I visited a start-up that equips city fire brigades. Ladders often can't reach flats on inner courtyards, so they want a battery-powered multirotor drone that hovers outside a burning room and launches a sealed extinguishing cartridge through the window. They expect 60 a year. The first go to brigades for trials as soon as possible, where crews will knock them about and need single parts replaced.

**Load and flight.** The payload is 15 kg, counting launcher, mount and cartridge. Ready to fly, it may weigh 55 kg at most, and must hover for 10 minutes with that load. It flies in rain and 15 m/s wind, from -10 to +50 °C, and lands at 0.5 m/s. If one motor fails, it must still come down under control.

**Room and handling.** Spread, it may span 2.6 m over the propeller tips. Stowed in the van, it gets 1.5 x 1.5 m of floor and 0.8 m of height. Two people make it ready in five minutes without tools. One gloved person changes the batteries in two minutes. The launcher comes off without tools.

**Cartridge.** It is already chosen and bought complete. The canister is 94 mm across, 580 mm long and 6.7 kg, and leaves forwards on its own gas drive. Its open base ring, 0.45 kg, has an M100 x 3 thread and stays behind. A groove round the canister, 5.6 mm wide and 7 mm deep, is meant for a mechanical lock. The supplier guarantees no more than 100 N on the mount.

**Aim and safety.** The pilot aims from 10° up to 20° down, and must see the target through smoke. The canister stays mechanically locked until armed. A control on the aircraft cuts all drives without software.

Our shop and suppliers offer casting, sheet cutting and folding, welding, machining, tube work, moulding, thermoforming, plastic printing, rubber cutting, coating and circuit boards, but no composite lay-up.

The designer's answer:

**What the shot and the van demand**

I set a budget of 45 kg. The pieces add up to an estimated 50 kg with a 12 kg launcher, so a full 15 kg payload makes 53 kg, or 520 N. I use 53 kg for the checks. The other cases are a touchdown of 2,000 N on each skid, and a shot that loads the mount with 200 N, twice the guaranteed 100 N because it comes suddenly.

**Design decisions**

1. **Six rotors.** A quadcopter cannot balance after losing a motor. Within 2.6 m, eight propellers with 90 mm between tips sweep 2.7 m² against 3.1 m² for six, and need two more arms. I take six 28-inch propellers on an 800 mm radius, which span 1,600 + 2 x 355 = 2,310 mm. Each gives 143 N, so 858 N in all, 1.65 times the weight. With one motor dead and its opposite idling, four give 572 N.

2. **Arms that fold down.** Fixed arms don't fit the van, and removable ones would put live connectors in the crew's hands. Each arm hinges 445 mm from the centre. Folded, with the blades parked 16° askew to pass their neighbours, the lower tip hangs 566 - 355 - 355 x sin 16° = 113 mm above the floor. A threaded collar slides over the split and wedges on a cone. It frees after seven turns by hand, and on four arms then backs right up to the cowl, so the hinge can't move further inward. The hinge sees 143 N x 0.355 m = 51 N·m.

3. **Aluminium tube and a plate sandwich.** Carbon would be lighter, but we have no lay-up. The arms are 44.45 x 1.6 mm 6061 tube. At the root block the stress is 143 N x 588 mm / 2,227 mm³ = 38 MPa, before holes. Two 7075 plates, 52 mm apart, hold the blocks. Each block is a slit clamp, so a damaged arm draws out alone.

4. **Direct-drive motors on ribbed plates.** Hover at 53 kg takes 5.2 N·m x 520/858 = 3.2 N·m per rotor, equal to the motor's rating; the peak is 5.2 N·m. Thrust passes through a clip and the lower 6001 bearing into the stator carrier. Two blades excite the pod at 2 x 4,830 / 60 = 161 Hz at full speed, and at 161 x √(520/858) = 125 Hz in this hover. Ribs 27 mm deep should put its own frequencies near 200 Hz, an estimate that needs a tap test.

5. **Tilt the tube, not the aircraft.** Pitching the aircraft 20° would accelerate it at g x tan 20° = 3.6 m/s² toward the wall. The tube therefore turns on a trunnion, from 15° up to 25° down, and yaw aims it sideways. With the canister at the mouth, the tube needs 66 N x 0.47 m = 31 N·m, plus 200 N x 0.07 m = 14 N·m from the shot. The brake takes these 45 N·m: it holds 80, even without power. The servo, rated at 40 N·m with a 70 N·m peak, only turns the tube between shots.

6. **An open guide tube.** The cartridge drives itself, so the tube holds no pressure. It is 101.6 x 1.6 mm 6061 with an ABS liner of 95 mm bore, bonded only at the mouth. From 20 to 50 °C the liner outgrows the tube by 738 x 30 x 67e-6 = 1.5 mm, and has 2 mm free at the tail.

7. **Steel in the canister's groove.** A 3 mm stainless vane reaches through a slot in the tail cap, which backs it. Its servo only swings it. The release becomes live only with the arming switch closed, two separate commands given and the vane seen open.

8. **A dovetail for the launcher.** It slides in from the rear on acetal shoes. A plunger drops into it and a thumb screw clamps it. Its leads have plugs.

9. **Batteries on a sled.** Two 12-cell, 22 Ah packs hold 2 x 22 x 45.6 = 2,006 Wh. One large pack would leave nothing after a fault. Both are strapped to a sled at the bench. It slides between two side frames, cut from 9.53 mm plate, which also carry the launcher's loads up to the frame.

10. **A power cut in hardware.** Each pack has a 250 A fuse and a solid-state switch. Full thrust takes 400 A, or 200 A a pack. The safety button opens both switches directly.

11. **Splayed rigid legs.** They lean 22° and set the skids 693 mm apart. They hold the trunnion 335 mm above the floor, so the mouth of a fully dipped tube clears it by 335 - 125 x cos 25° - 473 x sin 25° = 22 mm. On legs 80 mm shorter it would reach 58 mm below the skids, and a fault that left the tube dipped could tip the aircraft on landing. In a touchdown the leg at its tie sees 2,000 N x sin 22° x 403 mm / 1,470 mm³ = 205 MPa of bending, plus 2,000 N x cos 22° / 151 mm² = 12 MPa of compression. The tube is 7075, which yields near 500 MPa.

12. **Camera beside the tube.** A bought gimbal with optical and thermal cameras hangs on the left, and the tube 84 mm to the right. The price is a yaw kick when firing.

**Making**

- Laser: frame plates, webs, rack frames and the leg tie. The 5052 belly plate and tray are also folded.
- Milling: root blocks, hubs, motor plates, dovetail and sled.
- Turning: hinge parts, stator carriers, bells, shafts and tail cap. Fork and tongue are then milled.
- Tube: legs, skids and guide tube are sawn. The outer arm tubes get two 14° bends.
- Shells: formed in 2 mm ASA over raised tools, then routed.
- Arm cowls, pod cowls and pod covers: moulded in PC-ABS, 360 of each a year. They have draft, 1.5° on the pods, and even walls of about 2 mm; side holes are drilled afterwards, so the tools need no slides.
- Nose panel, antenna clamps and mast head: printed in PA12. So are the first units' cowls and covers, which can't wait for their moulds.
- Bought: stators, magnets, blades, bearings, servos, gimbal, avionics, packs, plugs and switches.

**Assembly and service**

1. Build each arm: hinge, tubes, collar, cowl and root block, then its motor pod.
2. Screw posts, side frames, leg brackets and power switches to the bottom plate. Set in the arms and webs, and close with the top plate.
3. Lower the power board through the top plate's hatch. The avionics tray covers it.
4. Fit lower shell, belly plate, rack, legs and camera.
5. Slide in the launcher, close the canopy, slide in the batteries and, with the safety button out, fit the propellers. Load the cartridge last, with the loading pin in.

Arm leads run inside the tubes, through rounded bushes at the hinge, with a wave of slack inboard. Launcher leads leave through grommets; two are tied to the legs. For an arm change, take off the canopy and the avionics tray, undo the cross bolt, slacken two pinch screws, remove the cowl's screw and unplug the leads.

**Check against the brief**

- Payload 15 kg: thrust met by calculation, 1.65 times the weight. Hover takes the motors' full rated torque, so their heat at +50 °C is to be tested.
- Mass 55 kg: about 53 kg by estimate, and up to 54 kg with the changes below; to be weighed. The 45 kg budget is missed; where 8 kg can be saved has to be worked out.
- Hover 10 minutes: 7,300 W for 0.23 h at 45 kg. At 53 kg, 7,300 x (53/45)^1.5 = 9,300 W, which leaves 10.8 minutes. To be tested.
- Span 2.6 m: met, 2.31 m.
- Stowed size, 1.5 x 1.5 x 0.8 m: met, about 1.3 m across and 0.78 m high, with the blades parked across their arms.
- Ready in five minutes, batteries in two: to be tested. Neither needs tools. A loosened arm has no catch, so someone must hold it up while its collar is tightened. Safe folding is missed: each hinge needs a spring catch, so that no arm drops on a hand. The catch has to hold about 2 kg x 9.81 x 0.355 m = 7 N·m and lie within the collar's 49 mm bore.
- Launcher off without tools: met, with one plunger, one thumb screw and three plugs, all worked by hand.
- Cartridge fit: met, with 0.5 mm a side in the liner, 0.4 mm at -10 °C, and an M100 x 3 tail.
- Aim, 10° up to 20° down: met, 15° up and 25° down. Fully dipped, the mouth still clears level ground by 22 mm; on rough ground the tube must be levelled before landing.
- Sight through smoke: thermal camera fitted; to be tested.
- Mechanical lock: with the power on, the vane reaches 5.7 mm into the groove, but the supplier must still give the gas drive's push on a locked canister before its strength can be worked out. Without power the lock is missed. Then only the friction of its servo's gears keeps the vane in the groove. A spring has to be worked out that shuts the vane against these gears, whose friction must be measured first, and that the servo's 0.6 N·m can still open.
- Hardware cut: met, since each pole of the button opens one pack's switch, and these two feed every drive.
- Motor failure: 572 N against 520 N leaves 10%, above the motors' continuous rating. Control is to be tested. At +50 °C the need is missed: thinner air leaves 572 x 293/323 = 519 N, too little to hold and steer it. Stronger motors have to be worked out within 54 kg, where hover in that air shrinks to 60 x 0.23 x (45/54)^1.5 x √(293/323) = 10.0 minutes, with none to spare: to be flown at that weight and heat. They will weigh more and turn faster, so pod frequencies, fuses and speed controllers must be checked with them.
- Landing at 0.5 m/s: legs met by calculation with the load under the leg, 205 + 12 = 217 MPa against 500; drop test to follow. On a skid's rear end it isn't shown: the full 2,000 N there would give 2,000 N x 395 mm / 1,470 mm³ = 537 MPa, and the 6061 skid yields near 276. That load has to be worked out, and skids and legs strengthened to suit, before release.
- Wind: to be tested.
- Shot stability: the doubled load counts for the mount's parts; the whole aircraft feels 100 N x 84 mm = 8 N·m of yaw. Three rotors at full thrust and three at 30 N still carry 520 N, and give 3 x (5.2 - 1.1) = 12 N·m. To be tested.
- Rain: missed. The shells' seam and the mast are sealed, but the arm cowls leave gaps of about 1.5 mm a side, and the battery bay is open below. Two things have to be worked out, and then tested in spray: cowl seals that follow the notches' curved edges and still let the canopy lift off, and a splash guard for the bay that doesn't slow the battery change.
- Temperature: the liner has room to grow; batteries at -10 °C are to be tested.
- Knocks and repair: arms, legs and blades come off singly; a glued tube is changed with its fittings. Which knocks they withstand is to be tested.
- Early first units: open. The three moulds are the longest tooling job, and printed cowls and covers spare the first units that wait, but the changes named below still hold them up.

The model that follows doesn't have the stronger motors, skids and legs, arm catches, vane spring and rain protection yet. They hold up its release.

design.py (build123d, millimetres) builds the pieces and their assembly, and ends with product, the parts list, where each made piece names the folder of its shop programs. Its other words: bodies: what moves as one, the first standing still; joins: how the copies of a body hold; joints: a tree, each at 0 in the pose drawn; stops: copies that meet at the end of a range; cables: drawn only; order: each copy with the way it comes from, and how far; show: about six seconds of the product at work; tube: a soft hose that may be pinched shut; yearly: how many are made in a year; spec: the ratings, loads, sizes and flows of such a product; drives: what moves each axis; tools: tool points with their payload; balances: it walks, flies, swims or balances. Part 1 of 5:

FILE: design.py
"""Fire suppression hexacopter: six folding arms, a red formed body, T-legs, a battery rack and an aimed cartridge tube."""

import functools
import math
from bisect import bisect
from collections import defaultdict, namedtuple
from itertools import accumulate

from build123d import *


UP, DOWN, RIGHT, LEFT, BACK, FRONT = (0, 0, 1), (0, 0, -1), (1, 0, 0), (-1, 0, 0), (0, 1, 0), (0, -1, 0)
PITCH = {3: 0.5, 4: 0.7, 5: 0.8, 6: 1.0, 8: 1.25, 10: 1.0}  # ISO coarse; M10 fine
CLEAR = {3: 3.4, 4: 4.5, 5: 5.5, 6: 6.6, 8: 8.5}
SINK = {4: 9.0, 5: 11.2}  # ISO 10642 heads
LEAD_IN = 0.5
BOND = 0.3  # glue gap on a diameter, more than drawn tube strays
JOURNAL = 11.98  # slides into a bearing of 12

# A row of like holes, entered at points and drilled along way. kind: plain, ream, tap (through) or blind (tapped).
Holes = namedtuple("Holes", "points way d depth kind sink", defaults=("plain", 0))


def polar(r, angle, z=0.0):
    return (r * math.cos(math.radians(angle)), r * math.sin(math.radians(angle)), z)


def spun(point, angle):
    """A point turned about the upright axis."""
    return tuple(Vector(point).rotate(Axis.Z, angle))


def grid(xs, ys, z=0.0):
    return [(x, y, z) for x in xs for y in ys]


def both(value):
    return (-value, value)


def level(points, z):
    return [(p[0], p[1], z) for p in points]


# ---- Layout
MOTOR_R = 800
ARM_ANGLES = range(0, 360, 60)  # six equal arms
GAP_ANGLES = range(30, 360, 60)
FRONT_ARMS = ARM_ANGLES[-2:]
ARM_Z = 497  # arm axis at the body
HINGE_R = 445
ARM_RISE = 24
PROP_ANGLES = (12, 40, 140, 168, 96, 84)
PARK_ANGLE = 106  # to its arm, for folding

# ---- Shells: control cages of the front right quarter, from the rim to the crown and to the keel
SHELL_WALL, SHELL_GAP = 2, 2
SEAM_SEAL, SEAM_SEAL_T = (0.2, 6), 3  # its edges' places inside the skin; the canopy squeezes the sponge by a third
CROWN_Z, SEAM_Z, LEDGE_Z, KEEL_Z = 564, 510, 460, 427
NOSE_Y, NOSE_DRAFT = -288, 4


def nose_y(z):
    return NOSE_Y + (SEAM_Z - z) * math.tan(math.radians(NOSE_DRAFT))


def nose_row(z, *xs):
    return [(x, nose_y(z), z) for x in xs]


RIM = nose_row(SEAM_Z, 24, 50, 56) + level([(66, -290), (96, -298), (128, -306), (196, -268), (214, -205), (240, -110), (262, -45)], SEAM_Z)
CANOPY_CAGE = [
    RIM,
    level([(24, -286), (48, -286), (57, -286), (68, -287), (95, -292), (126, -299), (191, -262), (210, -203), (235, -108), (255, -44)], 524),
    level([(22, -283), (44, -283), (57, -283), (70, -282), (93, -280), (120, -277), (177, -244), (197, -191), (215, -102), (226, -42)], 543),
    level([(18, -250), (38, -250), (52, -249), (64, -248), (82, -245), (104, -238), (146, -210), (163, -165), (174, -90), (180, -36)], 556),
    level([(13, -196), (28, -196), (40, -195), (50, -194), (63, -191), (80, -185), (108, -162), (120, -128), (127, -70), (129, -28)], 563),
    level([(10, -152), (21, -152), (30, -152), (38, -151), (48, -149), (60, -146), (78, -130), (85, -102), (88, -56), (88, -22)], CROWN_Z),
]
BELLY_CAGE = [
    RIM,
    nose_row(497, 26, 58, 68) + level([(76, -292), (102, -299), (128, -305), (195, -267), (213, -205), (239, -110), (261, -45)], 497),
    nose_row(484, 30, 72, 88) + level([(95, -296), (112, -300), (128, -302), (193, -265), (211, -204), (237, -109), (258, -44)], 482),
    nose_row(472, 32, 80, 104) + [(113, -290, 470), (120, -292, 468), (130, -289, 464)] + level([(176, -250), (200, -195), (226, -105), (242, -42)], LEDGE_Z),
    nose_row(463, 32, 76, 96) + [(105, -283, 462), (112, -281, 461), (119, -274, 460)] + level([(146, -243), (160, -188), (175, -102), (180, -41)], LEDGE_Z),
    nose_row(454, 32, 72, 90) + [(99, -283, 454), (106, -280, 455), (112, -270, 456)] + level([(119, -238), (118, -182), (118, -100), (118, -40)], 459),
    nose_row(443, 32, 70, 88) + level([(97, -282), (104, -278), (109, -268), (113, -237), (113, -181), (113, -100), (113, -40)], 443),
    nose_row(428, 32, 68, 86) + level([(95, -280), (101, -276), (106, -266), (110, -236), (110, -180), (110, -100), (110, -40)], 428),
    level([(28, -268), (60, -268), (76, -268), (84, -267), (89, -264), (93, -256), (96, -230), (96, -176), (96, -98), (96, -39)], KEEL_Z),
]
BELLY_TAIL = (1, 1, 1, 0.97, 0.85, 0.73, 0.7, 0.68, 0.66)  # the keel ends early, so that the batteries slide out
NOTCH_R = {angle: 228 if angle % 180 == 0 else 298 for angle in ARM_ANGLES}
NOTCH_W, NOTCH_CORNER = 66, 5
DRAFT = 1.5  # of the moulded covers
COWL_RIM = [(2, 63, -36, 44, 4), (10, 62.6, -34.4, 41.9, 5)]  # from the notch's floor and the arm's axis: x, width, bottom, top, corner
COWL = [(9, 60.8, -33.6, 41, 4.2), (16, 60.4, -32.3, 39.2, 6), (27, 59.4, -29, 32, 12), (32, 56, -26, 27, 22)]
COWL_RIM_ROOM = [(-1, 59.2, -34.3, 42.6, 2), (8.4, 58.6, -32.5, 40.1, 3)]
COWL_ROOM = [(7, 57, -32, 39.6, 2.4), (15.5, 56.4, -30.3, 37.2, 4), (25.6, 55.4, -27.5, 30.5, 10), (30, 52, -24.5, 25.5, 20)]
COWL_SLEEVE, COWL_END, COWL_SCREW_X = 49, 40, 36
SLEEVE_HOLE = Holes([(COWL_SCREW_X, 0, -COWL_SLEEVE / 2 - 0.1)], UP, CLEAR[3], 3)  # one screw from below holds the cowl on its tube
BAY_W, BAY_FRONT, BAY_BACK = 128, -185, 252  # the keel's opening for the batteries
PANEL_W, PANEL_H, PANEL_T, PANEL_Z, FINDER_FLANGE = 104, 33, 7.5, 446.5, 1.6
PANEL_SCREWS = grid(both(38), (-3, 9))
LENS_D, LENS_AT = 12, grid(both(10), (3,))  # the rangefinder's dark lenses
GROMMET_D, GROMMET_AT, PAYLOAD_LEAD_D = 12, grid(both(208), (-85,)), 7

# ---- Centre frame
PLATE_T, FLOOR_T, FRAME_GAP = 1.9, 2.28, 52
FLOOR_Z = ARM_Z - FRAME_GAP / 2  # top of the bottom plate
UNDER_Z = FLOOR_Z - FLOOR_T
ROOF_Z = ARM_Z + FRAME_GAP / 2  # underside of the top plate
DECK_Z = ROOF_Z + PLATE_T
PLATE_R, PLATE_EAR = 215, 38
PLATE_TAIL = (46, 246)  # half width and end of the tongue that carries the battery sockets
HATCH, HATCH_CORNER, LID_FLAT = 164, 30, 120  # the power board lifts out through the top plate, under the avionics tray
LID_Z = DECK_Z + PLATE_T
WINDOW_R, WINDOW_SIZE = 165, (84, 36)
WIRE_HOLE_D, WIRE_HOLE = 16, (57, 70)
LID_WIRES, PAYLOAD_WIRES = grid(both(WIRE_HOLE[0]), (-WIRE_HOLE[1],)), grid(both(158), (-51,))
SERVO_WIRE, BELLY_WIRES = (-WIRE_HOLE[0], WIRE_HOLE[1]), grid(both(80), (-92,))
THROTTLE_WIRES = grid(both(43), (0,))
WEB_R, WEB_L, WEB_TAB, WEB_TAB_AT, TAB_PLAY = 199, 144, 20, 40, 0.4
POST_D, POST_THREAD = 7.938, 10  # 5/16 inch bar
FRAME_POSTS = [polar(125, angle) for angle in GAP_ANGLES]
CANOPY_POSTS = grid(both(58), both(112))
BELLY_POSTS = grid(both(88), (-60, 100))
BRIDGE_T = 3.04
BRIDGE_Z = CROWN_Z - SHELL_WALL - BRIDGE_T
CANOPY_POST_L = BRIDGE_Z - DECK_Z
BELLY_POST_L = UNDER_Z - KEEL_Z - SHELL_WALL

ARM_D, ARM_WALL = 44.45, 1.6
ARM_BORE = ARM_D - 2 * ARM_WALL
BLOCK_R, BLOCK_L, BLOCK_W, BLOCK_WAIST, BLOCK_CORNER = 183, 58, 68, 51, 6.5
# The block is a slit clamp. With the canopy off, the cross bolt out and two pinch screws slack, the arm draws out, and cowl, collar and O-ring slide off its end
BLOCK_WINDOW, BLOCK_BORE, BLOCK_BOLT_X, BLOCK_SLIT = (32, 46), ARM_D + 0.2, 22.5, 2
BLOCK_SCREWS = grid(both(22.5), both(28))
BLOCK_BACK, BLOCK_JAW = BLOCK_SCREWS[::2], BLOCK_SCREWS[1::2]
BLOCK_TOP = [Holes(level(BLOCK_BACK, FRAME_GAP / 2), DOWN, 4, 10, "blind"), Holes(level(BLOCK_JAW, FRAME_GAP / 2), DOWN, CLEAR[4], FRAME_GAP / 2)]
BLOCK_BOTTOM = [Holes(level(BLOCK_BACK, -FRAME_GAP / 2), UP, 4, 10, "blind"), Holes(level(BLOCK_JAW, -FRAME_GAP / 2), UP, 4, FRAME_GAP / 2, "tap")]
BLOCK_BOLT = [Holes([(BLOCK_BOLT_X, 0, FRAME_GAP / 2)], DOWN, CLEAR[4], 6), Holes([(BLOCK_BOLT_X, 0, -FRAME_GAP / 2)], UP, 4, 6, "tap")]

# The fold: x runs outward from the hinge pin, z from the arm's axis. Inside
HINGE_D, HINGE_DROP, PIN_D, PIN_L, BUSH_D, BUSH_L = 49, 11, 8, 36, 10, 20
FORK_FLOOR, FORK_END, FORK_SLOT, SLOT_LEAD_IN, TONGUE_W, TONGUE_NOSE = -13.5, 14, 22.2, 1, 22, 13
SPIGOT_D, SPIGOT_L, HINGE_BORE = ARM_BORE - BOND, 32, 36
FORK_SHOULDER, THREAD_END, LAND_START = -62, -46, -40
COLLAR_THREAD, COLLAR_PITCH, COLLAR_TRAVEL = 48, 2, 48  # ISO M48 x 2; its core of 45.8 passes over the short cross pin
UNLOCKED = -360 * COLLAR_TRAVEL / COLLAR_PITCH
CONE_START, CONE_END, CONE_D, TONGUE_SHOULDER = 24, 32, 52, 42
WIRE_WAY_D, WIRE_WAY_Z, CROSS_PIN_AT = 15, 6, 21
WIRE_BUSH_BORE, WIRE_BUSH_L, WIRE_BUSH_FLANGE, WIRE_BUSH_X = 12.6, 6.5, (18, 1.5), 1  # the leads slide and bend on its rounded nylon; x of its seat in the tongue
CROSS_PIN_D, SHORT_PIN, LONG_PIN = 4.8, 44.45, 47.6  # spring pins ASME B18.8.2, 3/16 x 1 3/4 and 1 7/8 inch
FORK_BACK, TONGUE_BACK = FORK_SHOULDER - SPIGOT_L, TONGUE_SHOULDER + SPIGOT_L
FORK_PIN_X, TONGUE_PIN_X = FORK_SHOULDER - CROSS_PIN_AT, TONGUE_SHOULDER + CROSS_PIN_AT
# Turned outlines are (diameter, place along the axis)
FORK_OUTSIDE = [(SPIGOT_D - 2, FORK_BACK), (SPIGOT_D, FORK_BACK + 1), (SPIGOT_D, FORK_SHOULDER), (44, FORK_SHOULDER), (COLLAR_THREAD, FORK_SHOULDER + 2),
                (COLLAR_THREAD, LAND_START), (HINGE_D, LAND_START + LEAD_IN), (HINGE_D, FORK_END)]
FORK_RELIEF = (44, THREAD_END, LAND_START)
SEAL, SEAL_GROOVE = (45, 2), (45.8, -35, -32.35)  # O-ring: bore, cord. It keeps grit out of the hinge and drags on the collar; the arm itself is open at its drain
FORK_INSIDE = [(HINGE_BORE + 2, FORK_BACK), (HINGE_BORE, FORK_BACK + 1), *((d, FORK_FLOOR - WIRE_BUSH_L) for d in (HINGE_BORE, 0))]
CHEEK_END = [(0, -HINGE_D / 2), (-FORK_FLOOR, -HINGE_DROP), (FORK_END, -7)]
TONGUE_NEAR = [(HINGE_D, -TONGUE_NOSE), (HINGE_D, CONE_START - 0.25), (CONE_D, CONE_END), (CONE_D, 34), (53, 34), (54, 34.5), (54, TONGUE_SHOULDER)]
TONGUE_FAR = [(SPIGOT_D - 2, TONGUE_BACK), (SPIGOT_D, TONGUE_BACK - 1), (SPIGOT_D, TONGUE_SHOULDER), (51, TONGUE_SHOULDER), (54, TONGUE_SHOULDER - 1.5)]
TONGUE_INSIDE = [(HINGE_BORE + 2, TONGUE_BACK), (HINGE_BORE, TONGUE_BACK - 1), (HINGE_BORE, 21), (0, 21)]
TONGUE_SLOPE = [(-TONGUE_NOSE, -5), (5, 26)]
COLLAR_BACK, COLLAR_D, COLLAR_BORE, BEAD_D = -58, 55, 49.1, 56.5
GRIP = (52.6, 8, 20)
COLLAR_OUTSIDE = [(COLLAR_D - 3, COLLAR_BACK), (COLLAR_D, COLLAR_BACK + 1.5), (COLLAR_D, GRIP[1]), (BEAD_D, GRIP[2]), (BEAD_D, CONE_END - 1), (BEAD_D - 2, CONE_END)]
COLLAR_INSIDE = [(CONE_D, CONE_END), (COLLAR_BORE, CONE_START), (COLLAR_BORE, THREAD_END), (COLLAR_THREAD, THREAD_END), (COLLAR_THREAD, COLLAR_BACK)]
HINGE_PIN_FACE = Holes([(0, HINGE_D / 2, -HINGE_DROP)], FRONT, 11, (HINGE_D - PIN_L) / 2)  # the punch that drives the pin stops on this spot face
HINGE_PIN_HOLE = Holes([(0, PIN_L / 2, -HINGE_DROP)], FRONT, PIN_D - 0.03, (HINGE_D + PIN_L) / 2, "ream", PIN_D + 2 * LEAD_IN)
FORK_WIRE_WAY = Holes([(FORK_FLOOR, 0, WIRE_WAY_Z)], LEFT, WIRE_WAY_D, 8)
TONGUE_WIRE_WAY = Holes([(-TONGUE_NOSE, 0, WIRE_WAY_Z)], RIGHT, WIRE_WAY_D, 36)
WIRE_BUSH_SEAT = Holes(TONGUE_WIRE_WAY.points, RIGHT, WIRE_BUSH_FLANGE[0] + 0.5, TONGUE_NOSE + WIRE_BUSH_X)
BUSH_HOLE = Holes([(0, TONGUE_W / 2, -HINGE_DROP)], FRONT, PIN_D + 0.5, TONGUE_W)
BUSH_SEAT = Holes(BUSH_HOLE.points, FRONT, BUSH_D, (TONGUE_W + BUSH_L) / 2)  # H7; the bush stops on the lip that is left


def cross_holes(x, d, across):
    """A hole through both walls of a tube that lies along x."""
    return [Holes([(x, s * across / 2, 0)], (0, -s, 0), d, 5) for s in (1, -1)]


INNER_START = BLOCK_R - BLOCK_L / 2
INNER_L = HINGE_R + FORK_SHOULDER - INNER_START
INNER_HOLES = cross_holes(INNER_L - CROSS_PIN_AT, CROSS_PIN_D, ARM_D) + [
    Holes([(BLOCK_L / 2 + BLOCK_BOLT_X, 0, s * ARM_D / 2)], (0, 0, -s), CLEAR[4], 5) for s in (1, -1)] + [
    Holes([(r + COWL_SCREW_X - INNER_START, 0, -ARM_D / 2) for r in sorted(set(NOTCH_R.values()))], UP, 3, 3, "tap")]  # the one that the cowl leaves free drains the tube
ARM_START, ARM_END = HINGE_R + TONGUE_SHOULDER, MOTOR_R - 51
BEND_R, BEND_ANGLE = 130, 14
BEND_MIDDLE = (ARM_RISE - 2 * BEND_R * (1 - math.cos(math.radians(BEND_ANGLE)))) / math.sin(math.radians(BEND_ANGLE))
BEND_STRAIGHT = (ARM_END - ARM_START - 2 * BEND_R * math.sin(math.radians(BEND_ANGLE)) - BEND_MIDDLE * math.cos(math.radians(BEND_ANGLE))) / 2
CLAMP_X, DRAIN_X, DRAIN_D = -69, 38, 6
ARM_HOLES = cross_holes(CROSS_PIN_AT, CROSS_PIN_D, ARM_D) + [Holes([(DRAIN_X, 0, -ARM_D / 2)], UP, DRAIN_D, 5)] + [
    Holes([(MOTOR_R + CLAMP_X - ARM_START, s * ARM_D / 2, ARM_RISE)], (0, -s, 0), 4.2, 5) for s in (1, -1)]
ANTENNA_X, ANTENNA_RING, ANTENNA_LEAN, ANTENNA_SEAT, COAX_SLOT, COAX_Z = 9, (52, 16), 8, (0, 9, -34), 2.6, -29

# ---- Pods: x and z from where the arm's axis meets the motor's
POD_D, POD_BOTTOM, POD_SEAM, POD_TOP, POD_WALL, POD_MOUTH = 139, -48, -17, 41, 2, 100
NECK_END, SEAM_KNEE, SEAM_GAP = -120, -57, 0.6  # the seam falls along the neck from the arm's axis
NECK = [(-121, 50, -25, 25, 22), (-108, 57, -33, 27, 21), (-91, 64, -42, 30, 15), (-68, 71, -45, 33, 15), (-45, 76, -45, 35, 15)]  # x, width, bottom, top, corner
VENT_ANGLES, LOBE_ANGLES, COVER_SEAT, COWL_SCREW_Z = (-112.5, -67.5, -22.5, 22.5, 67.5, 112.5), (-90, 0, 90), 3.3, 6
COWL_SCREW_R = POD_D / 2 - (COWL_SCREW_Z - POD_SEAM) * math.tan(math.radians(DRAFT))
COWL_HOLES = [Holes([polar(COWL_SCREW_R, angle, COWL_SCREW_Z)], polar(-1, angle), CLEAR[3], 3) for angle in LOBE_ANGLES]
CLAMP_L, CLAMP_R, CLAMP_FOOT, CLAMP_LUG, CLAMP_TOE, CLAMP_SLIT, CLAMP_BORE = 36, 26.5, -25, 8, -37.5, 2, 44.65
CLAMP_FEET = Holes(grid(both(11), both(21), CLAMP_FOOT), UP, 4, 9, "blind")
CLAMP_PINCH = [(x, CLAMP_LUG, -32.7) for x in both(9)]
CLAMP_HOLES = [Holes(CLAMP_PINCH, FRONT, CLEAR[4], CLAMP_LUG), Holes([(x, -y, z) for x, y, z in CLAMP_PINCH], BACK, 4, CLAMP_LUG, "tap")]
CLAMP_ACCESS = [Holes([(CLAMP_X, s * 36, 0)], (0, -s, 0), 9, 5) for s in (1, -1)]
CLAMP_SIDES = [Holes([(0, s * CLAMP_R, 0)], (0, -s, 0), 4, 5, "tap") for s in (1, -1)]
# A rubber bung is pressed into the arm's end. Its slot grips the leads side by side, and keeps them under the turning magnet ring
BUNG_D, BUNG_T, BUNG_X, BUNG_SLOT, BUNG_SLOT_Z, BUNG_POLE = 42, 6, -63, (13.2, 5), -5, 4.1
MOUNT_T, MOUNT_R, MOUNT_SLOT, MOUNT_SLOT_END, PILOT_D = 4.76, 38, 25, -30, 32
MOUNT_Z = CLAMP_FOOT - MOUNT_T
# Two deep ribs run beside the motor's foot, and their ears are screwed to the clamp's sides. They put the pod's nodding on its arm near 230 Hz and its rolling near 200,
RIB_T, RIB_IN, RIB_X, RIB_SPREAD, RIB_H, RIB_EAR = 3, CLAMP_R + 0.05, (-82, -51, 10), 31.4, 27, (-58, 32)  # x of its end, knee and tip; the ear's front and height
RIB_INSIDE = list(zip(RIB_X, (RIB_IN, RIB_IN, RIB_SPREAD)))
MOUNT_RIB = RIB_INSIDE + [(x, y + RIB_T) for x, y in RIB_INSIDE[::-1]]
RIB_FOOT, RIB_FOOT_H = [*MOUNT_RIB[:4], (-40, 31.8), (-64, 33.4), (-72, 32.4), MOUNT_RIB[-1]], 10
EAR_HOLES = [Holes([(CLAMP_X, s * (RIB_IN + RIB_T), -MOUNT_Z)], (0, -s, 0), CLEAR[4], RIB_T) for s in (1, -1)]
NECK_SCREW, NECK_SCREW_ANGLE = (-68, 35.3, -24), 97.5  # through each side of the cover into a rib
NECK_HOLES = [Holes([(NECK_SCREW[0], s * NECK_SCREW[1], NECK_SCREW[2])], polar(-1, s * NECK_SCREW_ANGLE), CLEAR[3], 3) for s in (1, -1)]
RIB_HOLES = [Holes([tuple(Vector(row.points[0]) + Vector(row.way) * POD_WALL - Vector(0, 0, MOUNT_Z))], row.way, 3, 7.2, "tap") for row in NECK_HOLES]
MOTOR_SCREWS = [polar(24, angle) for angle in range(45, 360, 90)]
COVER_SCREWS, ESC_SCREWS, ESC_X = [polar(53, angle) for angle in LOBE_ANGLES], grid((10,), both(27)), (-20, 46)
POD_POST_D, POD_POST_L, POD_POST_R = 9.525, 36, 61.9  # they take the cowl's screws
POD_POSTS = [polar(POD_POST_R, angle) for angle in LOBE_ANGLES]
POD_POST_HOLES = [Holes([(0, 0, 0)], UP, 3, 7, "blind"), Holes([(POD_POST_D / 2, 0, COWL_SCREW_Z - CLAMP_FOOT)], LEFT, 3, POD_POST_D, "tap")]
MOUNT_FEET = [(CLAMP_X + x, y, 0) for x, y, _ in CLAMP_FEET.points]
MOUNT_HOLES = [Holes(MOTOR_SCREWS, UP, CLEAR[4], MOUNT_T, sink=SINK[4]), Holes(COVER_SCREWS + ESC_SCREWS, UP, 3, MOUNT_T, "tap"), Holes(MOUNT_FEET, UP, CLEAR[4], MOUNT_T),
               Holes(POD_POSTS, UP, CLEAR[3], MOUNT_T)]

# ---- Motors: z from the top of the motor plate.
# Thrust runs from the bell through the shaft's head, the clip, a spacer and the lower bearing into the carrier's shoulder; the wave spring only preloads
BEARING_6001 = (12, 17.1, 28, 8)  # bore, inner ring, outside, width
SHAFT_SPACER, CLIP_Z, CLIP_T = (16.5, 12.1, 2.5), -2.2, 1.1  # spacer: outside, bore, length
LOW_BEARING_Z, HIGH_BEARING_Z, STATOR_Z = CLIP_Z + CLIP_T + SHAFT_SPACER[2], 47.5, 33
STATOR_D, STATOR_BORE, STATOR_H, SLOTS, MAGNETS, RING_D = 81, 36, 20, 36, 42, 92
RING_Z, RING_H = 31, 24
CARRIER_H, CARRIER_FOOT, CARRIER_BORE, CARRIER_SEAT = HIGH_BEARING_Z + BEARING_6001[3], 8, 25, BEARING_6001[2] - 0.02  # seat N7
SPRING_Z = CARRIER_H + SHAFT_SPACER[2]
CARRIER_OUTSIDE = [(35, CARRIER_H), (STATOR_BORE - 0.05, CARRIER_H - LEAD_IN), (STATOR_BORE - 0.05, STATOR_Z), (41, STATOR_Z), (41, CARRIER_FOOT), (59, CARRIER_FOOT), (60, CARRIER_FOOT - LEAD_IN), (60, 0)]
CARRIER_PILOT = [(PILOT_D - 0.4, -1), (PILOT_D - 0.4, 0), (60, 0)]
HIGH_SEAT = [(CARRIER_SEAT + 1, CARRIER_H), (CARRIER_SEAT, CARRIER_H - LEAD_IN), (CARRIER_SEAT, HIGH_BEARING_Z), (CARRIER_BORE, HIGH_BEARING_Z)]
LOW_SEAT = [(CARRIER_SEAT + 1, -1), (CARRIER_SEAT, LEAD_IN - 1), *((d, LOW_BEARING_Z + BEARING_6001[3]) for d in (CARRIER_SEAT, CARRIER_BORE))]
CARRIER_HOLES = Holes(MOTOR_SCREWS, UP, 4, CARRIER_FOOT, "tap")
BELL_RIM, BELL_UNDER, BELL_TOP, BELL_BOSS, BELL_D, HUB_D = 47, 61.5, 65, 75, 96, 38
BELL_OUTSIDE = [(HUB_D - 1, BELL_BOSS), (HUB_D, BELL_BOSS - LEAD_IN), (HUB_D, BELL_TOP), (BELL_D - 2, BELL_TOP), (BELL_D, BELL_TOP - 1), (BELL_D, BELL_RIM)]
BELL_INSIDE = [(RING_D + 1.1, BELL_RIM), (RING_D + 0.05, BELL_RIM + LEAD_IN), (RING_D + 0.05, RING_Z + RING_H), (87, RING_Z + RING_H), (87, BELL_UNDER), (BEARING_6001[0], BELL_UNDER), (BEARING_6001[0], BELL_BOSS)]
HUB_SCREWS = [polar(13, angle) for angle in range(45, 360, 90)]
BELL_HOLES = [Holes(level(HUB_SCREWS, BELL_BOSS), DOWN, 4, BELL_BOSS - BELL_UNDER, "tap"), Holes([polar(31.5, angle, BELL_TOP) for angle in range(0, 360, 40)], DOWN, 16, BELL_TOP - BELL_UNDER)]
SHAFT_HEAD, SHAFT_PRESS = 16, 12.036  # s6 in H7; it only centres the bell, since the torque goes from bell to hub by four screws
SHAFT_OUTSIDE = [(JOURNAL - 1, -4), (JOURNAL, -3.5), (JOURNAL, BELL_UNDER - 1.5), (SHAFT_PRESS, BELL_UNDER - 0.5), (SHAFT_PRESS, BELL_BOSS), (SHAFT_HEAD, BELL_BOSS), (SHAFT_HEAD, BELL_BOSS + 3)]
SHAFT_GROOVE = (9, CLIP_Z, CLIP_Z + CLIP_T + 0.05)  # DIN 6799 9

# ---- Propellers, 28 x 9.2 inch
# The bolt clamps the cap on the bush, which takes the blade's pull of 3 kN. The root turns on it between two PTFE washers,
# which two disc springs in series press, so that a blade stays where it is put.
BLADE_AT, ROOT_D, ROOT_T, HUB_T, CAP_T, CAP_H = 40, 28, 8, 10, 2.5, 8
BLADE_BOLTS, BLADE_BORE, ROOT_PLAY = grid(both(BLADE_AT), (0,)), 9, 0.2
BLADE_WASHER, BLADE_SPRING = (26, 9.2, 0.5), (18, 9.2, 1.5)  # outside, bore, fitted height
HUB_BOSS_H = ROOT_T + 2 * BLADE_WASHER[2] + ROOT_PLAY
SPRING_SEATS = Holes(BLADE_BOLTS, UP, BLADE_SPRING[0] + 1, BLADE_SPRING[2] - ROOT_PLAY)
HUB_BUSH_SEATS, CAP_BUSH_SEATS = Holes(level(BLADE_BOLTS, HUB_T), DOWN, BLADE_BORE, 2), Holes(BLADE_BOLTS, UP, BLADE_BORE, SPRING_SEATS.depth + 1.5)
BLADE_BUSH = (BLADE_BORE - 0.05, 6.1, HUB_BUSH_SEATS.depth + HUB_BOSS_H + CAP_BUSH_SEATS.depth)
BLADE_FOLD = (-116, 125)  # an anticlockwise blade meets the hub there
HUB_HOLES = [Holes(level(HUB_SCREWS, HUB_T + HUB_BOSS_H), DOWN, CLEAR[4], HUB_T + HUB_BOSS_H), Holes(level(BLADE_BOLTS, HUB_T), DOWN, 6, HUB_T, "tap")]
HUB_RECESS = Holes([(0, 0, 0)], UP, SHAFT_HEAD + 0.1, 3.5)
CAP_HOLES = [Holes(level(HUB_SCREWS, CAP_H), DOWN, CLEAR[4], CAP_H), Holes(level(BLADE_BOLTS, CAP_H), DOWN, CLEAR[6], CAP_H)]
CAP_SEATS = [Holes(level(HUB_SCREWS, CAP_H), DOWN, 7.5, 5), Holes(level(BLADE_BOLTS, CAP_H), DOWN, 10.5, 2)]
BLADE = [(0, 24, 7, 0), (17, 26, 7, 0), (42, 48, 6.5, 17), (72, 68, 6, 20), (120, 62, 5, 14), (190, 46, 3.6, 10), (255, 31, 2.4, 7), (297, 19, 1.6, 6), (315, 7, 1, 6)]  # x, chord, thickness, pitch

LEG_X, LEG_Y, LEG_Z, LEG_SPLAY, SKID_Z, SKID_L = 148, -90, 435, 22, -56, 660  # the mouth of a fully dipped tube stays above the floor
LEG_L = (LEG_Z - SKID_Z) / math.cos(math.radians(LEG_SPLAY))
LEG_D, LEG_WALL, LEG_SEAT = 41.275, 1.2, 41.6
BOSS_R, HEAD_W, SOCKET_D, SOCKET_NECK, SOCKET_FLOOR, SOCKET_END, SOCKET_PIN = 19, 24, 48, -21, -35, -120, -100
SOCKET_OUTSIDE = [(SOCKET_D - 2, SOCKET_END), (SOCKET_D, SOCKET_END + 1), (SOCKET_D, BOSS_R)]
SOCKET_INSIDE = [(LEG_SEAT + 1, SOCKET_END), (LEG_SEAT, SOCKET_END + LEAD_IN), (LEG_SEAT, SOCKET_FLOOR), (0, SOCKET_FLOOR)]
SOCKET_HOLES = [Holes([(0, s * SOCKET_D / 2, SOCKET_PIN)], (0, -s, 0), CROSS_PIN_D, 5) for s in (1, -1)]
SOCKET_EYE = Holes([(0, HEAD_W / 2, 0)], FRONT, CLEAR[8], HEAD_W)
# Two hardened dowels under the pivot's washers hold each leg to its bracket, so that a one-sided landing goes into the frame and leaves the rack alone
LEG_PIN, LEG_PIN_AT, HEAD_LEAD_IN = (6, 40), both(9), 1.5
SOCKET_DOWELS = Holes([(0, HEAD_W / 2, z) for z in LEG_PIN_AT], FRONT, LEG_PIN[0] + 0.03, HEAD_W, "ream")
BRACKET_W, BRACKET_SLOT, BRACKET_IN, BRACKET_STEP, BRACKET_ROOF = 44, 24.1, -28, -17.5, 21
BRACKET_TOP, BRACKET_HEEL = UNDER_Z - LEG_Z, KEEL_Z - LEG_Z
BRACKET_BOLTS = Holes(grid((-20, 10), both(16.5), BRACKET_TOP), DOWN, 5, 11.5, "blind")
BRACKET_FEET = Holes(grid((-23.5,), both(17), BRACKET_HEEL), UP, 4, 10, "blind")
BRACKET_EYE = Holes([(0, BRACKET_W / 2, 0)], FRONT, CLEAR[8], BRACKET_W)
BRACKET_DOWELS = Holes([(x, BRACKET_W / 2, z) for x, z, _ in (polar(r, 90 + LEG_SPLAY) for r in LEG_PIN_AT)], FRONT, LEG_PIN[0] - 0.03, BRACKET_W, "ream")
LEG_BLOCK, LEG_BLOCK_X, LEG_BLOCK_WINDOW, LEG_BLOCK_SEAT = (42, 45), -5, (30, 14), 18  # it leads a landing into both plates
LEG_BLOCK_HOLES = [Holes(level(BRACKET_BOLTS.points, FRAME_GAP), DOWN, d, depth) for d, depth in ((CLEAR[5], FRAME_GAP), (9, FRAME_GAP - LEG_BLOCK_SEAT))]
LEG_BLOCK_TOP = Holes(grid((LEG_BLOCK_X,), both(16.5), FRAME_GAP), DOWN, 5, 10, "blind")
PIVOT_WASHER = (24, 2)  # ISO 7093
STAY_T, STAY_D, STAY_LUG, STAY_TOE, STAY_SLIT, STAY_BOLT = 14, 50, 6.5, -40, 3.5, -33
STAY_Z = SOCKET_END - STAY_T / 2
STAY_HOLE = Holes([(STAY_BOLT, STAY_LUG, 0)], FRONT, CLEAR[5], 2 * STAY_LUG)
TEE_R, TEE_W, TEE_SHOULDER, TEE_SPIGOT, TEE_BORE, TEE_SCREW = 23.5, 50, 25, 30, 28, 45
TEE_SPIGOT_D = LEG_D - 2 * LEG_WALL - BOND
TEE_HOLES = [Holes([(0, s * TEE_SPIGOT_D / 2, TEE_SCREW)], (0, -s, 0), 4, 6, "tap") for s in (1, -1)] + [
    Holes([(s * TEE_R, 0, 0)], (-s, 0, 0), CROSS_PIN_D, 5) for s in (1, -1)]
LEG_TUBE_L = LEG_L + SOCKET_FLOOR - TEE_SHOULDER
LEG_HOLES = cross_holes(SOCKET_FLOOR - SOCKET_PIN, CROSS_PIN_D, LEG_D) + cross_holes(LEG_TUBE_L + TEE_SHOULDER - TEE_SCREW, CLEAR[4], LEG_D)
SKID_HOLES = cross_holes(SKID_L / 2 + LEG_Y, CROSS_PIN_D, LEG_D)
LEG_RING = (47.5, LEG_SEAT, 10)
SKID_LUG, SKID_TOE, SKID_LUG_LEAN = 5, -34, 20  # the rear ring of each skid is a clamp, whose lugs lean inward from the leg
SKID_PINCH = [Holes([(-30, SKID_LUG, 0)], FRONT, CLEAR[3], SKID_LUG), Holes([(-30, -SKID_LUG, 0)], BACK, 3, SKID_LUG, "tap")]
SKID_CAP = (48, 30, 5)  # outside, length, floor
LIFT = SKID_CAP[0] / 2 - SKID_Z  # the layout's heights start this far above the ground; each stage adds it
LEG_TIE_Z, LEG_TIE_LEAD = -88, polar((SOCKET_D + PAYLOAD_LEAD_D) / 2 + 0.2, -35)[:2]  # the cable tie on each leg, and the lead in it

# ---- Belly plate and battery rack
SHEET_T, SHEET_R, TIE_T, FRONT_T, LINK_T = 2.28, 2.5, 4.76, 4.76, 1.9
RACK_Y, RACK_Z, RACK_HALF, RACK_BAND, RACK_TOP, RACK_RAIL, RACK_WINDOW = -215, 305, 109, 327, 397, (93, 408), (18, 81)
RACK_CORNER, RACK_TAB_X, RACK_TAB = 20, 48, (5, 2.8)  # the tabs stand under the belly plate's flange
BELLY_HALF, BELLY_FLANGE, BELLY_ARM, BELLY_END = 130, 16, (68, 108), 112
SWITCH_AT, SWITCH_THREAD, SWITCH_PITCH, SWITCH_ROOM = grid(both(85), (-140,)), 6, 0.75, 18  # safety button, arming switch
LINK_X, LINK_W, LINK_Z = 100, 10, (388, 416)
BELLY_HOLES = Holes([(x, RACK_Y, LINK_Z[1]) for x in both(LINK_X)], BACK, CLEAR[4], SHEET_T)
TRAY_Y, TRAY_Z, TRAY_HALF, TRAY_WING, TRAY_WING_END, TRAY_END = RACK_Y + FRONT_T, RACK_Z + SHEET_T, 66, 104, -136, 186
BAND_EAR, BAND_EAR_TOP = (92, TRAY_WING), 339
TRAY_SCREWS = [(0, TRAY_Y, 319)] + [(x, TRAY_Y, 333) for x in both(sum(BAND_EAR) / 2)]
# The rack hangs on two trussed side frames, which take the tube's pitching moment and fore-and-aft load out to the arm roots
TRUSS_X, TRUSS_T, TRUSS_BAR, TRUSS_CORNER, TRUSS_THREAD = 58, 9.53, 9.6, 4, 14
TRUSS_END, TRUSS_RAIL, TRUSS_PEAK, TRUSS_H = 118, (-3, 53), 25, UNDER_Z - TRAY_Z  # y of its joints: at the ends, over the rail, and under the frame's middle
RAIL_BOLTS, END_BOLTS, PEAK_BOLTS = (grid(both(TRUSS_X), ys) for ys in (TRUSS_RAIL, both(TRUSS_END), (TRUSS_PEAK,)))
TRUSS_HOLES = [Holes(grid((*both(TRUSS_END), *ys), (z,), TRUSS_T / 2), way, 5, TRUSS_THREAD, "blind") for ys, z, way in ((TRUSS_RAIL, 0, BACK), ((TRUSS_PEAK,), TRUSS_H, FRONT))]
BATTERY, BATTERY_Y, BATTERY_OUTLET = (94, 186, 132), (-90, 99), (-67, 12, 6)  # outlet: y, height, x of the plus lead. Length and leads
# Both packs are strapped on a sled at the bench. It slides in from the rear on two runners, between the side frames, until its tongue is under the stop
RUNNER, RUNNER_X, RUNNER_Y = (12, 1), 44, (-183, TRAY_END)
SLED_HALF, SLED_T, SLED_FLOOR, SLED_Y, SLED_NOSE, SLED_WINDOW, PACK_PLAY = 52.5, 8, 3.2, (-187, 196), 4, (72, 66), 1
SLED_TONGUE, SLED_TAIL, SLED_HANDLE, SLED_LOCK = (11, 11), (40, 240), (66, 22, 221), (0, 201, 0)  # tongue: half width, length; tail: half width, end; the hand's slot and its y
SLED_Z = TRAY_Z + RUNNER[1]
PACK_Z = SLED_Z + SLED_FLOOR
SLED_LOCK_HOLE = Holes([(*SLED_LOCK[:2], SLED_T)], DOWN, 5, SLED_T, "tap")
TRAY_TAIL = (22, SLED_LOCK[1] + 9)  # half width and end
TONGUE_ROOT, STOP_BAR, STOP_L = 3.3, 12.7, 56
STOP_TUNNEL = (2 * (SLED_TONGUE[0] + TONGUE_ROOT + 0.2), PACK_Z - TRAY_Z + 0.5)
STOP_Y = SLED_Y[0] - STOP_BAR / 2
STOP_HOLES = Holes(grid(both(21), (0,)), UP, 4, STOP_BAR, "tap")
STOP_BOLTS = [(x, STOP_Y, 0) for x, _, _ in STOP_HOLES.points]
STRAP_W, STRAP_T, STRAP_SLOT, STRAP_GROOVE = 25, 1.2, (3.2, 30), 1.6
TIE_Y, TIE_BAR = LEG_Y - STAY_LUG - TIE_T, (277, 293)
GIMBAL_AT, GIMBAL_SCREWS, GIMBAL_WIRE = (-60, -170, 244), [(-24, 22, 0), (-24, -22, 0), (24, -22, 0)], (-58, -160, 0)

# ---- Tube mount: y and z from the trunnion
# The tube is open at both ends and only guides: the cartridge is a bought recoil-free unit, specified to put no more than MOUNT_LOAD on its base.
# Taken twice as a sudden load, 70 under the trunnion, that gives 14 N m; the canister's weight at the mouth adds 31. The servo's brake holds these 45 N m with 80.
MOUNT_LOAD, CANISTER_GRAMS = 100, 6700  # newtons, grams
PIVOT_Y, PIVOT_Z, TUBE_X, TUBE_DROP, TUBE_DIP, TUBE_RANGE = 25, 255, 84, 70, 1, (-15, 25)
TUBE_D, TUBE_WALL, TUBE_FRONT, TUBE_BACK, TUBE_SEAT = 101.6, 1.6, -470, 270, 102
LINER_D, LINER_BORE, LINER_L = 98, 95, TUBE_BACK - TUBE_FRONT - 2  # the cartridge slides in a black liner, bonded at the mouth and free to grow toward the tail
# Quick release. The slide goes in from the rear on four acetal shoes, lifts the plunger with its ramp, and stops with a screw's head on the rail
# as the plunger drops. A thumb screw enters a seat and clamps it. Its metal middle is wider than the groove's mouth, should a shoe fail
RAIL_X, RAIL_Y, RAIL_T, RAIL_BAR = (22, 112), (-104, 40), 12, (-68, -36)  # the bar to the left frame: its end and its front
RAIL_WINDOWS = [((-44, 12), (-20, 22)), ((40, 76), (-92, -42)), ((40, 76), both(16))]
DOVETAIL_X, DOVETAIL_W, DOVETAIL_H, DOVETAIL_ANGLE, DOVETAIL_PLAY = 67, 72, 6, 60, 0.3  # the play lies above the slide, which hangs on the flanks
SLIDE_X, SLIDE_EAR, SLIDE_TAIL, SLIDE_WINDOW, SLIDE_T = (27, 107), (14, 26), (10, 52), ((49, 77), (-84, -22)), 7.7  # ear: x, half length; tail: half width, end
SLIDE_CORE, SLIDE_MIDDLE, SLIDE_SLACK, RAMP_L, RAMP_ANGLE = 24, (-45, -5), 0.8, 14, 30
SHOE_Y, SHOE_L, SHOE_TAPER, SHOE_SCREWS = (-70, 20), 40, (3, 6), grid((SLIDE_CORE + 5.5,), both(11))
SHOES = [(y, angle) for y in SHOE_Y for angle in (0, 180)]
PLUNGER_AT, PLUNGER_PIN, CLAMP_SCREW_AT, CLAMP_SEAT, STOP_SCREW_AT = (86, -80), 6, (86, 28), 3, (75, RAIL_Y[1] + 8.5 / 2)
SLIDE_Z = RACK_Z - RAIL_T - DOVETAIL_PLAY - SLIDE_T
HANGER_X, HANGER_R, HANGER_H = (47, 97), 17, SLIDE_Z - PIVOT_Z
BEARING_F6901 = (12, 15.8, 24, 6, 26.5, 1.5)  # bore, inner ring, outside, width, flange, flange width
HANGER_BORE = BEARING_F6901[2] - 0.02  # N7
HANGER_HOLES = Holes(grid((56, 84), both(9), HANGER_H), DOWN, 5, 11, "blind")
DOWEL = (4, 12)  # half its length is pressed into hanger or servo bracket; the slide sets both on one axis
HANGER_DOWELS = Holes(grid((52, 86), (0,), HANGER_H), DOWN, DOWEL[0] - 0.03, DOWEL[1] / 2, "ream")
LOCK_R, LOCK_EAR = 30, (7, 10)  # the loading pin holds the tube as it stands while a cartridge goes in
LOCK_AT = polar(-LOCK_R, TUBE_DIP)[:2]
LOCK_HOLE = Holes([(HANGER_X[1] - LOCK_EAR[1], *LOCK_AT)], RIGHT, PLUNGER_PIN + 0.2, LOCK_EAR[1])
SERVO_X, SERVO_PLATE_T, SERVO_HALF, SERVO_LOW, SERVO_HUB_D = 18, 8, 25, -51, 36
SERVO_CASE, SERVO_CASE_Z = (84, 64, 78), -11
SERVO_PILOT, HUB_PILOT = (40, 2), (12, 2.5)  # H7 bore, length: the case's in the bracket, and the trunnion's in the hub
SERVO_PLUG_AT, SERVO_PLUG_L, PLUG_THREAD = (-20, 0, -50), 30, (12, 8, 1)  # IEC 61076 M12 x 1
SERVO_SCREWS = [(SERVO_X + SERVO_PLATE_T, y, z) for y in both(18) for z in (20, -44)]
SERVO_FACE = Holes(SERVO_SCREWS, LEFT, CLEAR[4], SERVO_PLATE_T)
SERVO_TOP = Holes(grid((SERVO_X + SERVO_PLATE_T / 2,), both(13), HANGER_H), DOWN, 4, 11, "blind")
SERVO_DOWELS = HANGER_DOWELS._replace(points=grid((SERVO_X + SERVO_PLATE_T / 2,), both(20.5), HANGER_H))
RAIL_GROOVE_Z = DOVETAIL_H - RAIL_T
RAIL_HOLES = [Holes([(x, y - PIVOT_Y, -RAIL_T) for x, y, _ in RAIL_BOLTS if x < 0], UP, CLEAR[5], RAIL_T, sink=SINK[5]),
              Holes([(x, y - PIVOT_Y, RAIL_GROOVE_Z) for x, y, _ in RAIL_BOLTS if x > 0], UP, CLEAR[5], -RAIL_GROOVE_Z, sink=SINK[5]),
              Holes([(*PLUNGER_AT, RAIL_GROOVE_Z)], UP, 10, -RAIL_GROOVE_Z, "tap"), Holes([(*CLAMP_SCREW_AT, RAIL_GROOVE_Z)], UP, 5, -RAIL_GROOVE_Z, "tap")]
SLIDE_H = SLIDE_T + DOVETAIL_H
SHOE_HOLES = Holes(level(SHOE_SCREWS, DOVETAIL_H), DOWN, CLEAR[4], DOVETAIL_H, sink=SINK[4])
SHOE_BOLTS = [tuple(Vector(DOVETAIL_X, y, SLIDE_T) + spun(point, angle)) for y, angle in SHOES for point in SHOE_SCREWS]
SLIDE_HOLES = [Holes(level(HANGER_HOLES.points, SLIDE_H), DOWN, CLEAR[5], SLIDE_H, sink=SINK[5]), Holes(level(SERVO_TOP.points, SLIDE_T), DOWN, CLEAR[4], SLIDE_T, sink=SINK[4]),
               Holes([(*PLUNGER_AT, SLIDE_H)], DOWN, PLUNGER_PIN + 0.2, SLIDE_H), Holes([(*STOP_SCREW_AT, SLIDE_H)], DOWN, 5, SLIDE_H, "tap"), Holes(SHOE_BOLTS, DOWN, 4, SLIDE_T, "tap"),
               *(Holes(level(row.points, z), DOWN, DOWEL[0] + 0.03, z, "ream") for row, z in ((HANGER_DOWELS, SLIDE_H), (SERVO_DOWELS, SLIDE_T)))]
CLAMP_SCREW_SEAT = Holes([(*CLAMP_SCREW_AT, SLIDE_H)], DOWN, CLEAR[5], CLAMP_SEAT)
CRADLE_T, LUG_X, RING_Y, LUG_Z, CRADLE_BORE = 4.76, (44, 100), (-110, 85), -5, 15.5
FLANGE_X = LUG_X[0] - CRADLE_T - 4
RACE_X = (HANGER_X[0] - BEARING_F6901[5], HANGER_X[1] + BEARING_F6901[5])  # outer faces of the two bearings
END_FLOAT = 0.4  # the servo's own bearing places the trunnion along its axis; the inner rings float between shoulders, and the nut clamps only the bush
SHOULDER_X = (RACE_X[0] - END_FLOAT, RACE_X[1] + END_FLOAT)
TRUNNION_END, TRUNNION_NECK = LUG_X[1] + CRADLE_T, 9.95

TRUNNION_OUTSIDE = [(6.5, 120), (8, 119.2), (8, TRUNNION_END - 1), (9, TRUNNION_END - 1), (TRUNNION_NECK, TRUNNION_END - 1.5), (TRUNNION_NECK, SHOULDER_X[1]),
                    (JOURNAL - 0.6, SHOULDER_X[1]), (JOURNAL, SHOULDER_X[1] - 0.3), (JOURNAL, SHOULDER_X[0]),
                    (CRADLE_BORE - 0.1, SHOULDER_X[0]), (CRADLE_BORE - 0.1, FLANGE_X + 4), (SERVO_HUB_D, FLANGE_X + 4), (SERVO_HUB_D, FLANGE_X)]
TRUNNION_PILOT = [(JOURNAL - 1, FLANGE_X - HUB_PILOT[1]), (JOURNAL, FLANGE_X - HUB_PILOT[1] + LEAD_IN), (JOURNAL, FLANGE_X), (SERVO_HUB_D, FLANGE_X)]
TRUNNION_RELIEF = (6.4, TRUNNION_END - 1, TRUNNION_END + 1.15)
DRIVE_SCREWS = [polar(13.5, angle)[:2] for angle in range(30, 360, 60)]
TRUNNION_HOLES = Holes([(FLANGE_X + 4, y, z) for y, z in DRIVE_SCREWS], LEFT, CLEAR[4], 4)
CRADLE_HOLES = [Holes([(y, z, CRADLE_T) for y, z in DRIVE_SCREWS], DOWN, CLEAR[4], CRADLE_T, sink=SINK[4]), Holes([(y, LUG_Z, CRADLE_T) for y in RING_Y], DOWN, CLEAR[5], CRADLE_T),
                Holes([(0, 0, CRADLE_T)], DOWN, CRADLE_BORE, CRADLE_T), Holes([(-LOCK_R, 0, CRADLE_T)], DOWN, 10, CRADLE_T, "tap")]
# Two pads on each cradle plate meet the slide at the ends of the range. Without power the servo's brake holds the tube where it stands.
CRADLE_PAD_R, CRADLE_PAD_Y = 8, (-70, 32)
CRADLE_PADS = [spun((y, HANGER_H - CRADLE_PAD_R, 0), -angle)[:2] for y, angle in zip(CRADLE_PAD_Y, TUBE_RANGE)]
TRUNNION_SPACER = (15.5, 12.1, RACE_X[1] - RACE_X[0] - 2 * BEARING_F6901[3] - END_FLOAT)
TRUNNION_BUSH = (CRADLE_BORE - 0.1, 10, TRUNNION_END - SHOULDER_X[1])
# Clamp rings and what sits on the tube: x and z from the tube's axis
RING_OD, RING_W, RING_BORE, RING_SLIT, RING_LUG_TOP, RING_PINCH = 116, 18, 101.9, 4, 71, (66, 10)
LINK_SCREWS = [(-62, z) for z in both(12)]
RING_FACE_HOLES = Holes([(x, RING_W / 2, z) for x, z in LINK_SCREWS], FRONT, 4, RING_W, "tap")
RING_HOLES = [Holes([(x - TUBE_X, 0, TUBE_DROP + LUG_Z)], way, 5, 11, "blind") for x, way in zip(LUG_X, (RIGHT, LEFT))] + [
    Holes([(RING_PINCH[0], 0, RING_PINCH[1])], DOWN, CLEAR[5], RING_PINCH[1]), Holes([(RING_PINCH[0], 0, -RING_PINCH[1])], UP, 5, RING_PINCH[1], "tap")]
SIDE_LINK = [(-53, 18), (-43, 40), (-62, 50), (-92, 31), (-137, -5), (-138, -51), (-121, -51), (-124, -32), (-108, -21), (-84, -20), (-68, -28), (-53, -22)]
SIDE_LINK_EYE, PLUG_SCREWS, PLUG_AT = (-130, -43), [(-131, -13), (-131, -29)], (-172, -36)
SIDE_LINK_HOLES = [Holes(level(LINK_SCREWS, 0), UP, CLEAR[4], CRADLE_T), Holes(level(PLUG_SCREWS, 0), UP, 3, CRADLE_T, "tap"), Holes([(*SIDE_LINK_EYE, 0)], UP, 7, CRADLE_T)]
RIM_OUTSIDE = [(106, 0), (110, 2), (110, 33), (107, 35)]
RIM_INSIDE = [(TUBE_SEAT + 1, 35), (TUBE_SEAT, 34.5), (TUBE_SEAT, 5), (LINER_BORE, 5), (LINER_BORE, 2), (LINER_BORE + 4, 0)]
# Open tail. The cartridge goes in from the rear and screws home by its fluted base ring, ISO M100 x 3; its canister leaves by the mouth, and vents through the ring
TAIL_L, TAIL_D, TAIL_FLANGE, TAIL_BORE, BREECH_Z = 40, 108, (125, -4, 2), 96.75, 26
CARTRIDGE_THREAD, CARTRIDGE_PITCH, CARTRIDGE_L, CARTRIDGE_SPIGOT, CARTRIDGE_SOCKET = 100, 3, 580, (90, 44), (66, 202.5, 49)  # socket: r, angle, z
TAIL_FRONT = [(TAIL_D - 2, -16), (TAIL_D, -15), (TAIL_D, TAIL_FLANGE[1]), TAIL_FLANGE[:2]]
TAIL_REAR = [(TAIL_D - 2, TAIL_L), (TAIL_D, TAIL_L - 1), (TAIL_D, TAIL_FLANGE[2]), TAIL_FLANGE[::2]]
TAIL_SEAT = [(TUBE_SEAT + 1, -16), (TUBE_SEAT, -15.5), (TUBE_SEAT, 0), (TAIL_BORE, 0)]
TAIL_THREAD = [(TAIL_BORE, BREECH_Z), (CARTRIDGE_THREAD, BREECH_Z), (CARTRIDGE_THREAD, TAIL_L - LEAD_IN), (CARTRIDGE_THREAD + 2 * LEAD_IN, TAIL_L)]
# The vane reaches through a slot, which backs it, into a groove of the canister. A sensor sees it fully open, and only then closes the release's circuit.
VANE_CLOCK, VANE_AT, VANE_L, VANE_TIP_R, VANE_T, VANE_SHUT, VANE_SWING, HORN_SCREWS = 35, (74, 10), 44, 9, 3.04, 147, 60, grid(both(7), (0,))
VANE_BRACKET_Z, VANE_BRACKET_T, VANE_BRACKET_SCREWS, HORN_Z = TAIL_FLANGE[2], 3.04, [polar(58.3, angle) for angle in both(28)], 15
VANE_Z = VANE_BRACKET_Z + HORN_Z
# Servo and sheets may set the vane 0.9 too high or low; the slot's play and the vane's bevelled edge catch 1.5 either way
VANE_PLAY, VANE_BEVEL, VANE_BEVEL_ANGLE = 0.5, 1, 30
VANE_SLOT, VANE_SLOT_R, VANE_SLOT_ANGLE = (VANE_Z - VANE_PLAY, VANE_Z + VANE_T + VANE_PLAY), 38.5, 35
VANE_SENSOR, SENSOR_GAP = (8, 30), 1
SENSOR_AT = tuple(Vector(VANE_AT) + polar(VANE_L, VANE_SHUT - VANE_SWING))[:2]
EAR_T, EAR_SCREWS = 3, grid([VANE_AT[0] + x for x in both(5)], both(24))  # a standard servo's ears, 48 x 10
VANE_PLUG_AT = (VANE_AT[0], 0, -25)
TAIL_HOLES = Holes(level(VANE_BRACKET_SCREWS, TAIL_FLANGE[1]), UP, 4, TAIL_FLANGE[2] - TAIL_FLANGE[1], "tap")
VANE_BRACKET_HOLES = [Holes(EAR_SCREWS, UP, 3, VANE_BRACKET_T, "tap"), Holes(VANE_BRACKET_SCREWS, UP, CLEAR[4], VANE_BRACKET_T)]

# ---- Mast: z from the canopy's crown
FOOT_OUTSIDE = [(30, 16), (34, 14), (34, 10), (46, 10), (52, 6), (52, 0)]
MAST_D, MAST_WALL, MAST_SEAT, MAST_TOP, PUCK_Z, PUCK_D, PUCK_H = 12.7, 0.9, 3, 95, 113, 84, 22
# A gasket under the foot and a seal round the lead in the head's floor keep rain out of the body
GASKET_SEAT, GASKET_T, MAST_SEAL, MAST_SEAL_SEAT, HEAD_FLOOR = (48, 0.8), 1, (6, 3, 6), 5.6, 3
FOOT_INSIDE = [(MAST_D + BOND + 1, 16), (MAST_D + BOND, 15.5), (MAST_D + BOND, MAST_SEAT), (9, MAST_SEAT), (9, 0)]
FOOT_HOLES = Holes([polar(20.5, angle) for angle in (90, 210, 330)], UP, 3, 7, "blind")
PUCK_SCREWS = grid((0,), both(13))

# ---- Electrics
STANDOFF_L, CLIP_R = 10, 143
POWER_BOARD_D, POWER_BOARD_T, POWER_BOARD_SCREWS = 160, 2, [polar(70, angle) for angle in (30, 150, 210, 330)]
ARM_PLUG_R, ARM_PLUG_L, ARM_PLUG_POLE, ARM_PLUG_H = 55, 24.5, 5.45, 5.5  # XT90: its pins, its mouth beyond them, half its pitch, its axis over the board
BATTERY_PADS, TERMINAL_H = grid((-32, -12, 12, 32), (4,)), 14  # minus, plus, minus, plus
TERMINAL_PINS, TERMINAL_HOLE = grid(*[[2.54 * k for k in range(-2, 3)]] * 2), 1.475
AUX_PLUG, PLUG_H = (-16, -33), 10
INTERLOCK_AT, INTERLOCK_SIZE, INTERLOCK_T, INTERLOCK_SCREWS = (0, 92, 0), (100, 52), 1.6, grid(both(35), both(18))
INTERLOCK_PLUGS, INTERLOCK_FRONT_PLUGS = (-9, 7), (-24, 2.75, 15)  # along each short edge, and along the front
PEG_D, PEG_IN, PEG_PAIR = 3, 4.68, 2.35  # the pegs of Micro-Fit 3.0 sockets, from the board's edge; the four-pole one has two
# Both packs, plugs, sockets and switches are alike, with plus on the right. The live side is the plug: its two sleeves lie deep in an insulating nose.
# The unequal pins stand in a well of the aircraft's socket, and let a plug in one way only
SOCKET_X, SOCKET_Y, SOCKET_POLE, SOCKET_PINS, SOCKET_BODY, SOCKET_SCREWS = 26, 230, 7, (8, 7), (28, 20), grid(both(11), (-15,))
SOCKET_WELL, SOCKET_FLANGE, CONTACT_SET_IN, NOSE_PLAY = (25, 15, 14), 7, 3, 0.4
POWER_SWITCH, POWER_SWITCH_Y, POWER_SWITCH_SCREWS = (38, 50, 38), 160, grid((0,), both(18))
# Bus bars pass through the rear web's windows, and are screwed from above to the terminals of socket and switch, which a rib keeps apart
BUS_Z, BUS_W, BUS_T, BUS_SLOT, BUS_RIB, SWITCH_STEP, TERMINAL_THREAD = 495, 11, 3.04, 1.5, (1.6, 8), 14, 9
SWITCH_TERMINALS = grid(both(SOCKET_POLE), ((POWER_SWITCH[1] - SWITCH_STEP) / 2,), BUS_Z - FLOOR_Z)
SOCKET_TERMINALS = grid(both(SOCKET_POLE), (0,), BUS_Z - UNDER_Z)
BUS_L = SOCKET_Y - POWER_SWITCH_Y - SWITCH_TERMINALS[0][1]
PACK_LEAD_D, PACK_LEAD_Z = 10, 502  # 4 AWG
AVIONICS = {"Flight controller": ((0, 0), (46, 96, 24)), "Radio": ((92, 0), (60, 76, 18)), "Power converter": ((-92, 0), (56, 76, 18)), "Bus hub": ((0, -95), (56, 36, 14))}


# ================================================================ Features that many pieces share


def rod(point, way, d, length, mode=Mode.ADD):
    """A cylinder from a point along a direction, in the piece that is being built."""
    with Locations(Plane(point, z_dir=way)):
        Cylinder(d / 2, length, align=(Align.CENTER, Align.CENTER, Align.MIN), mode=mode)
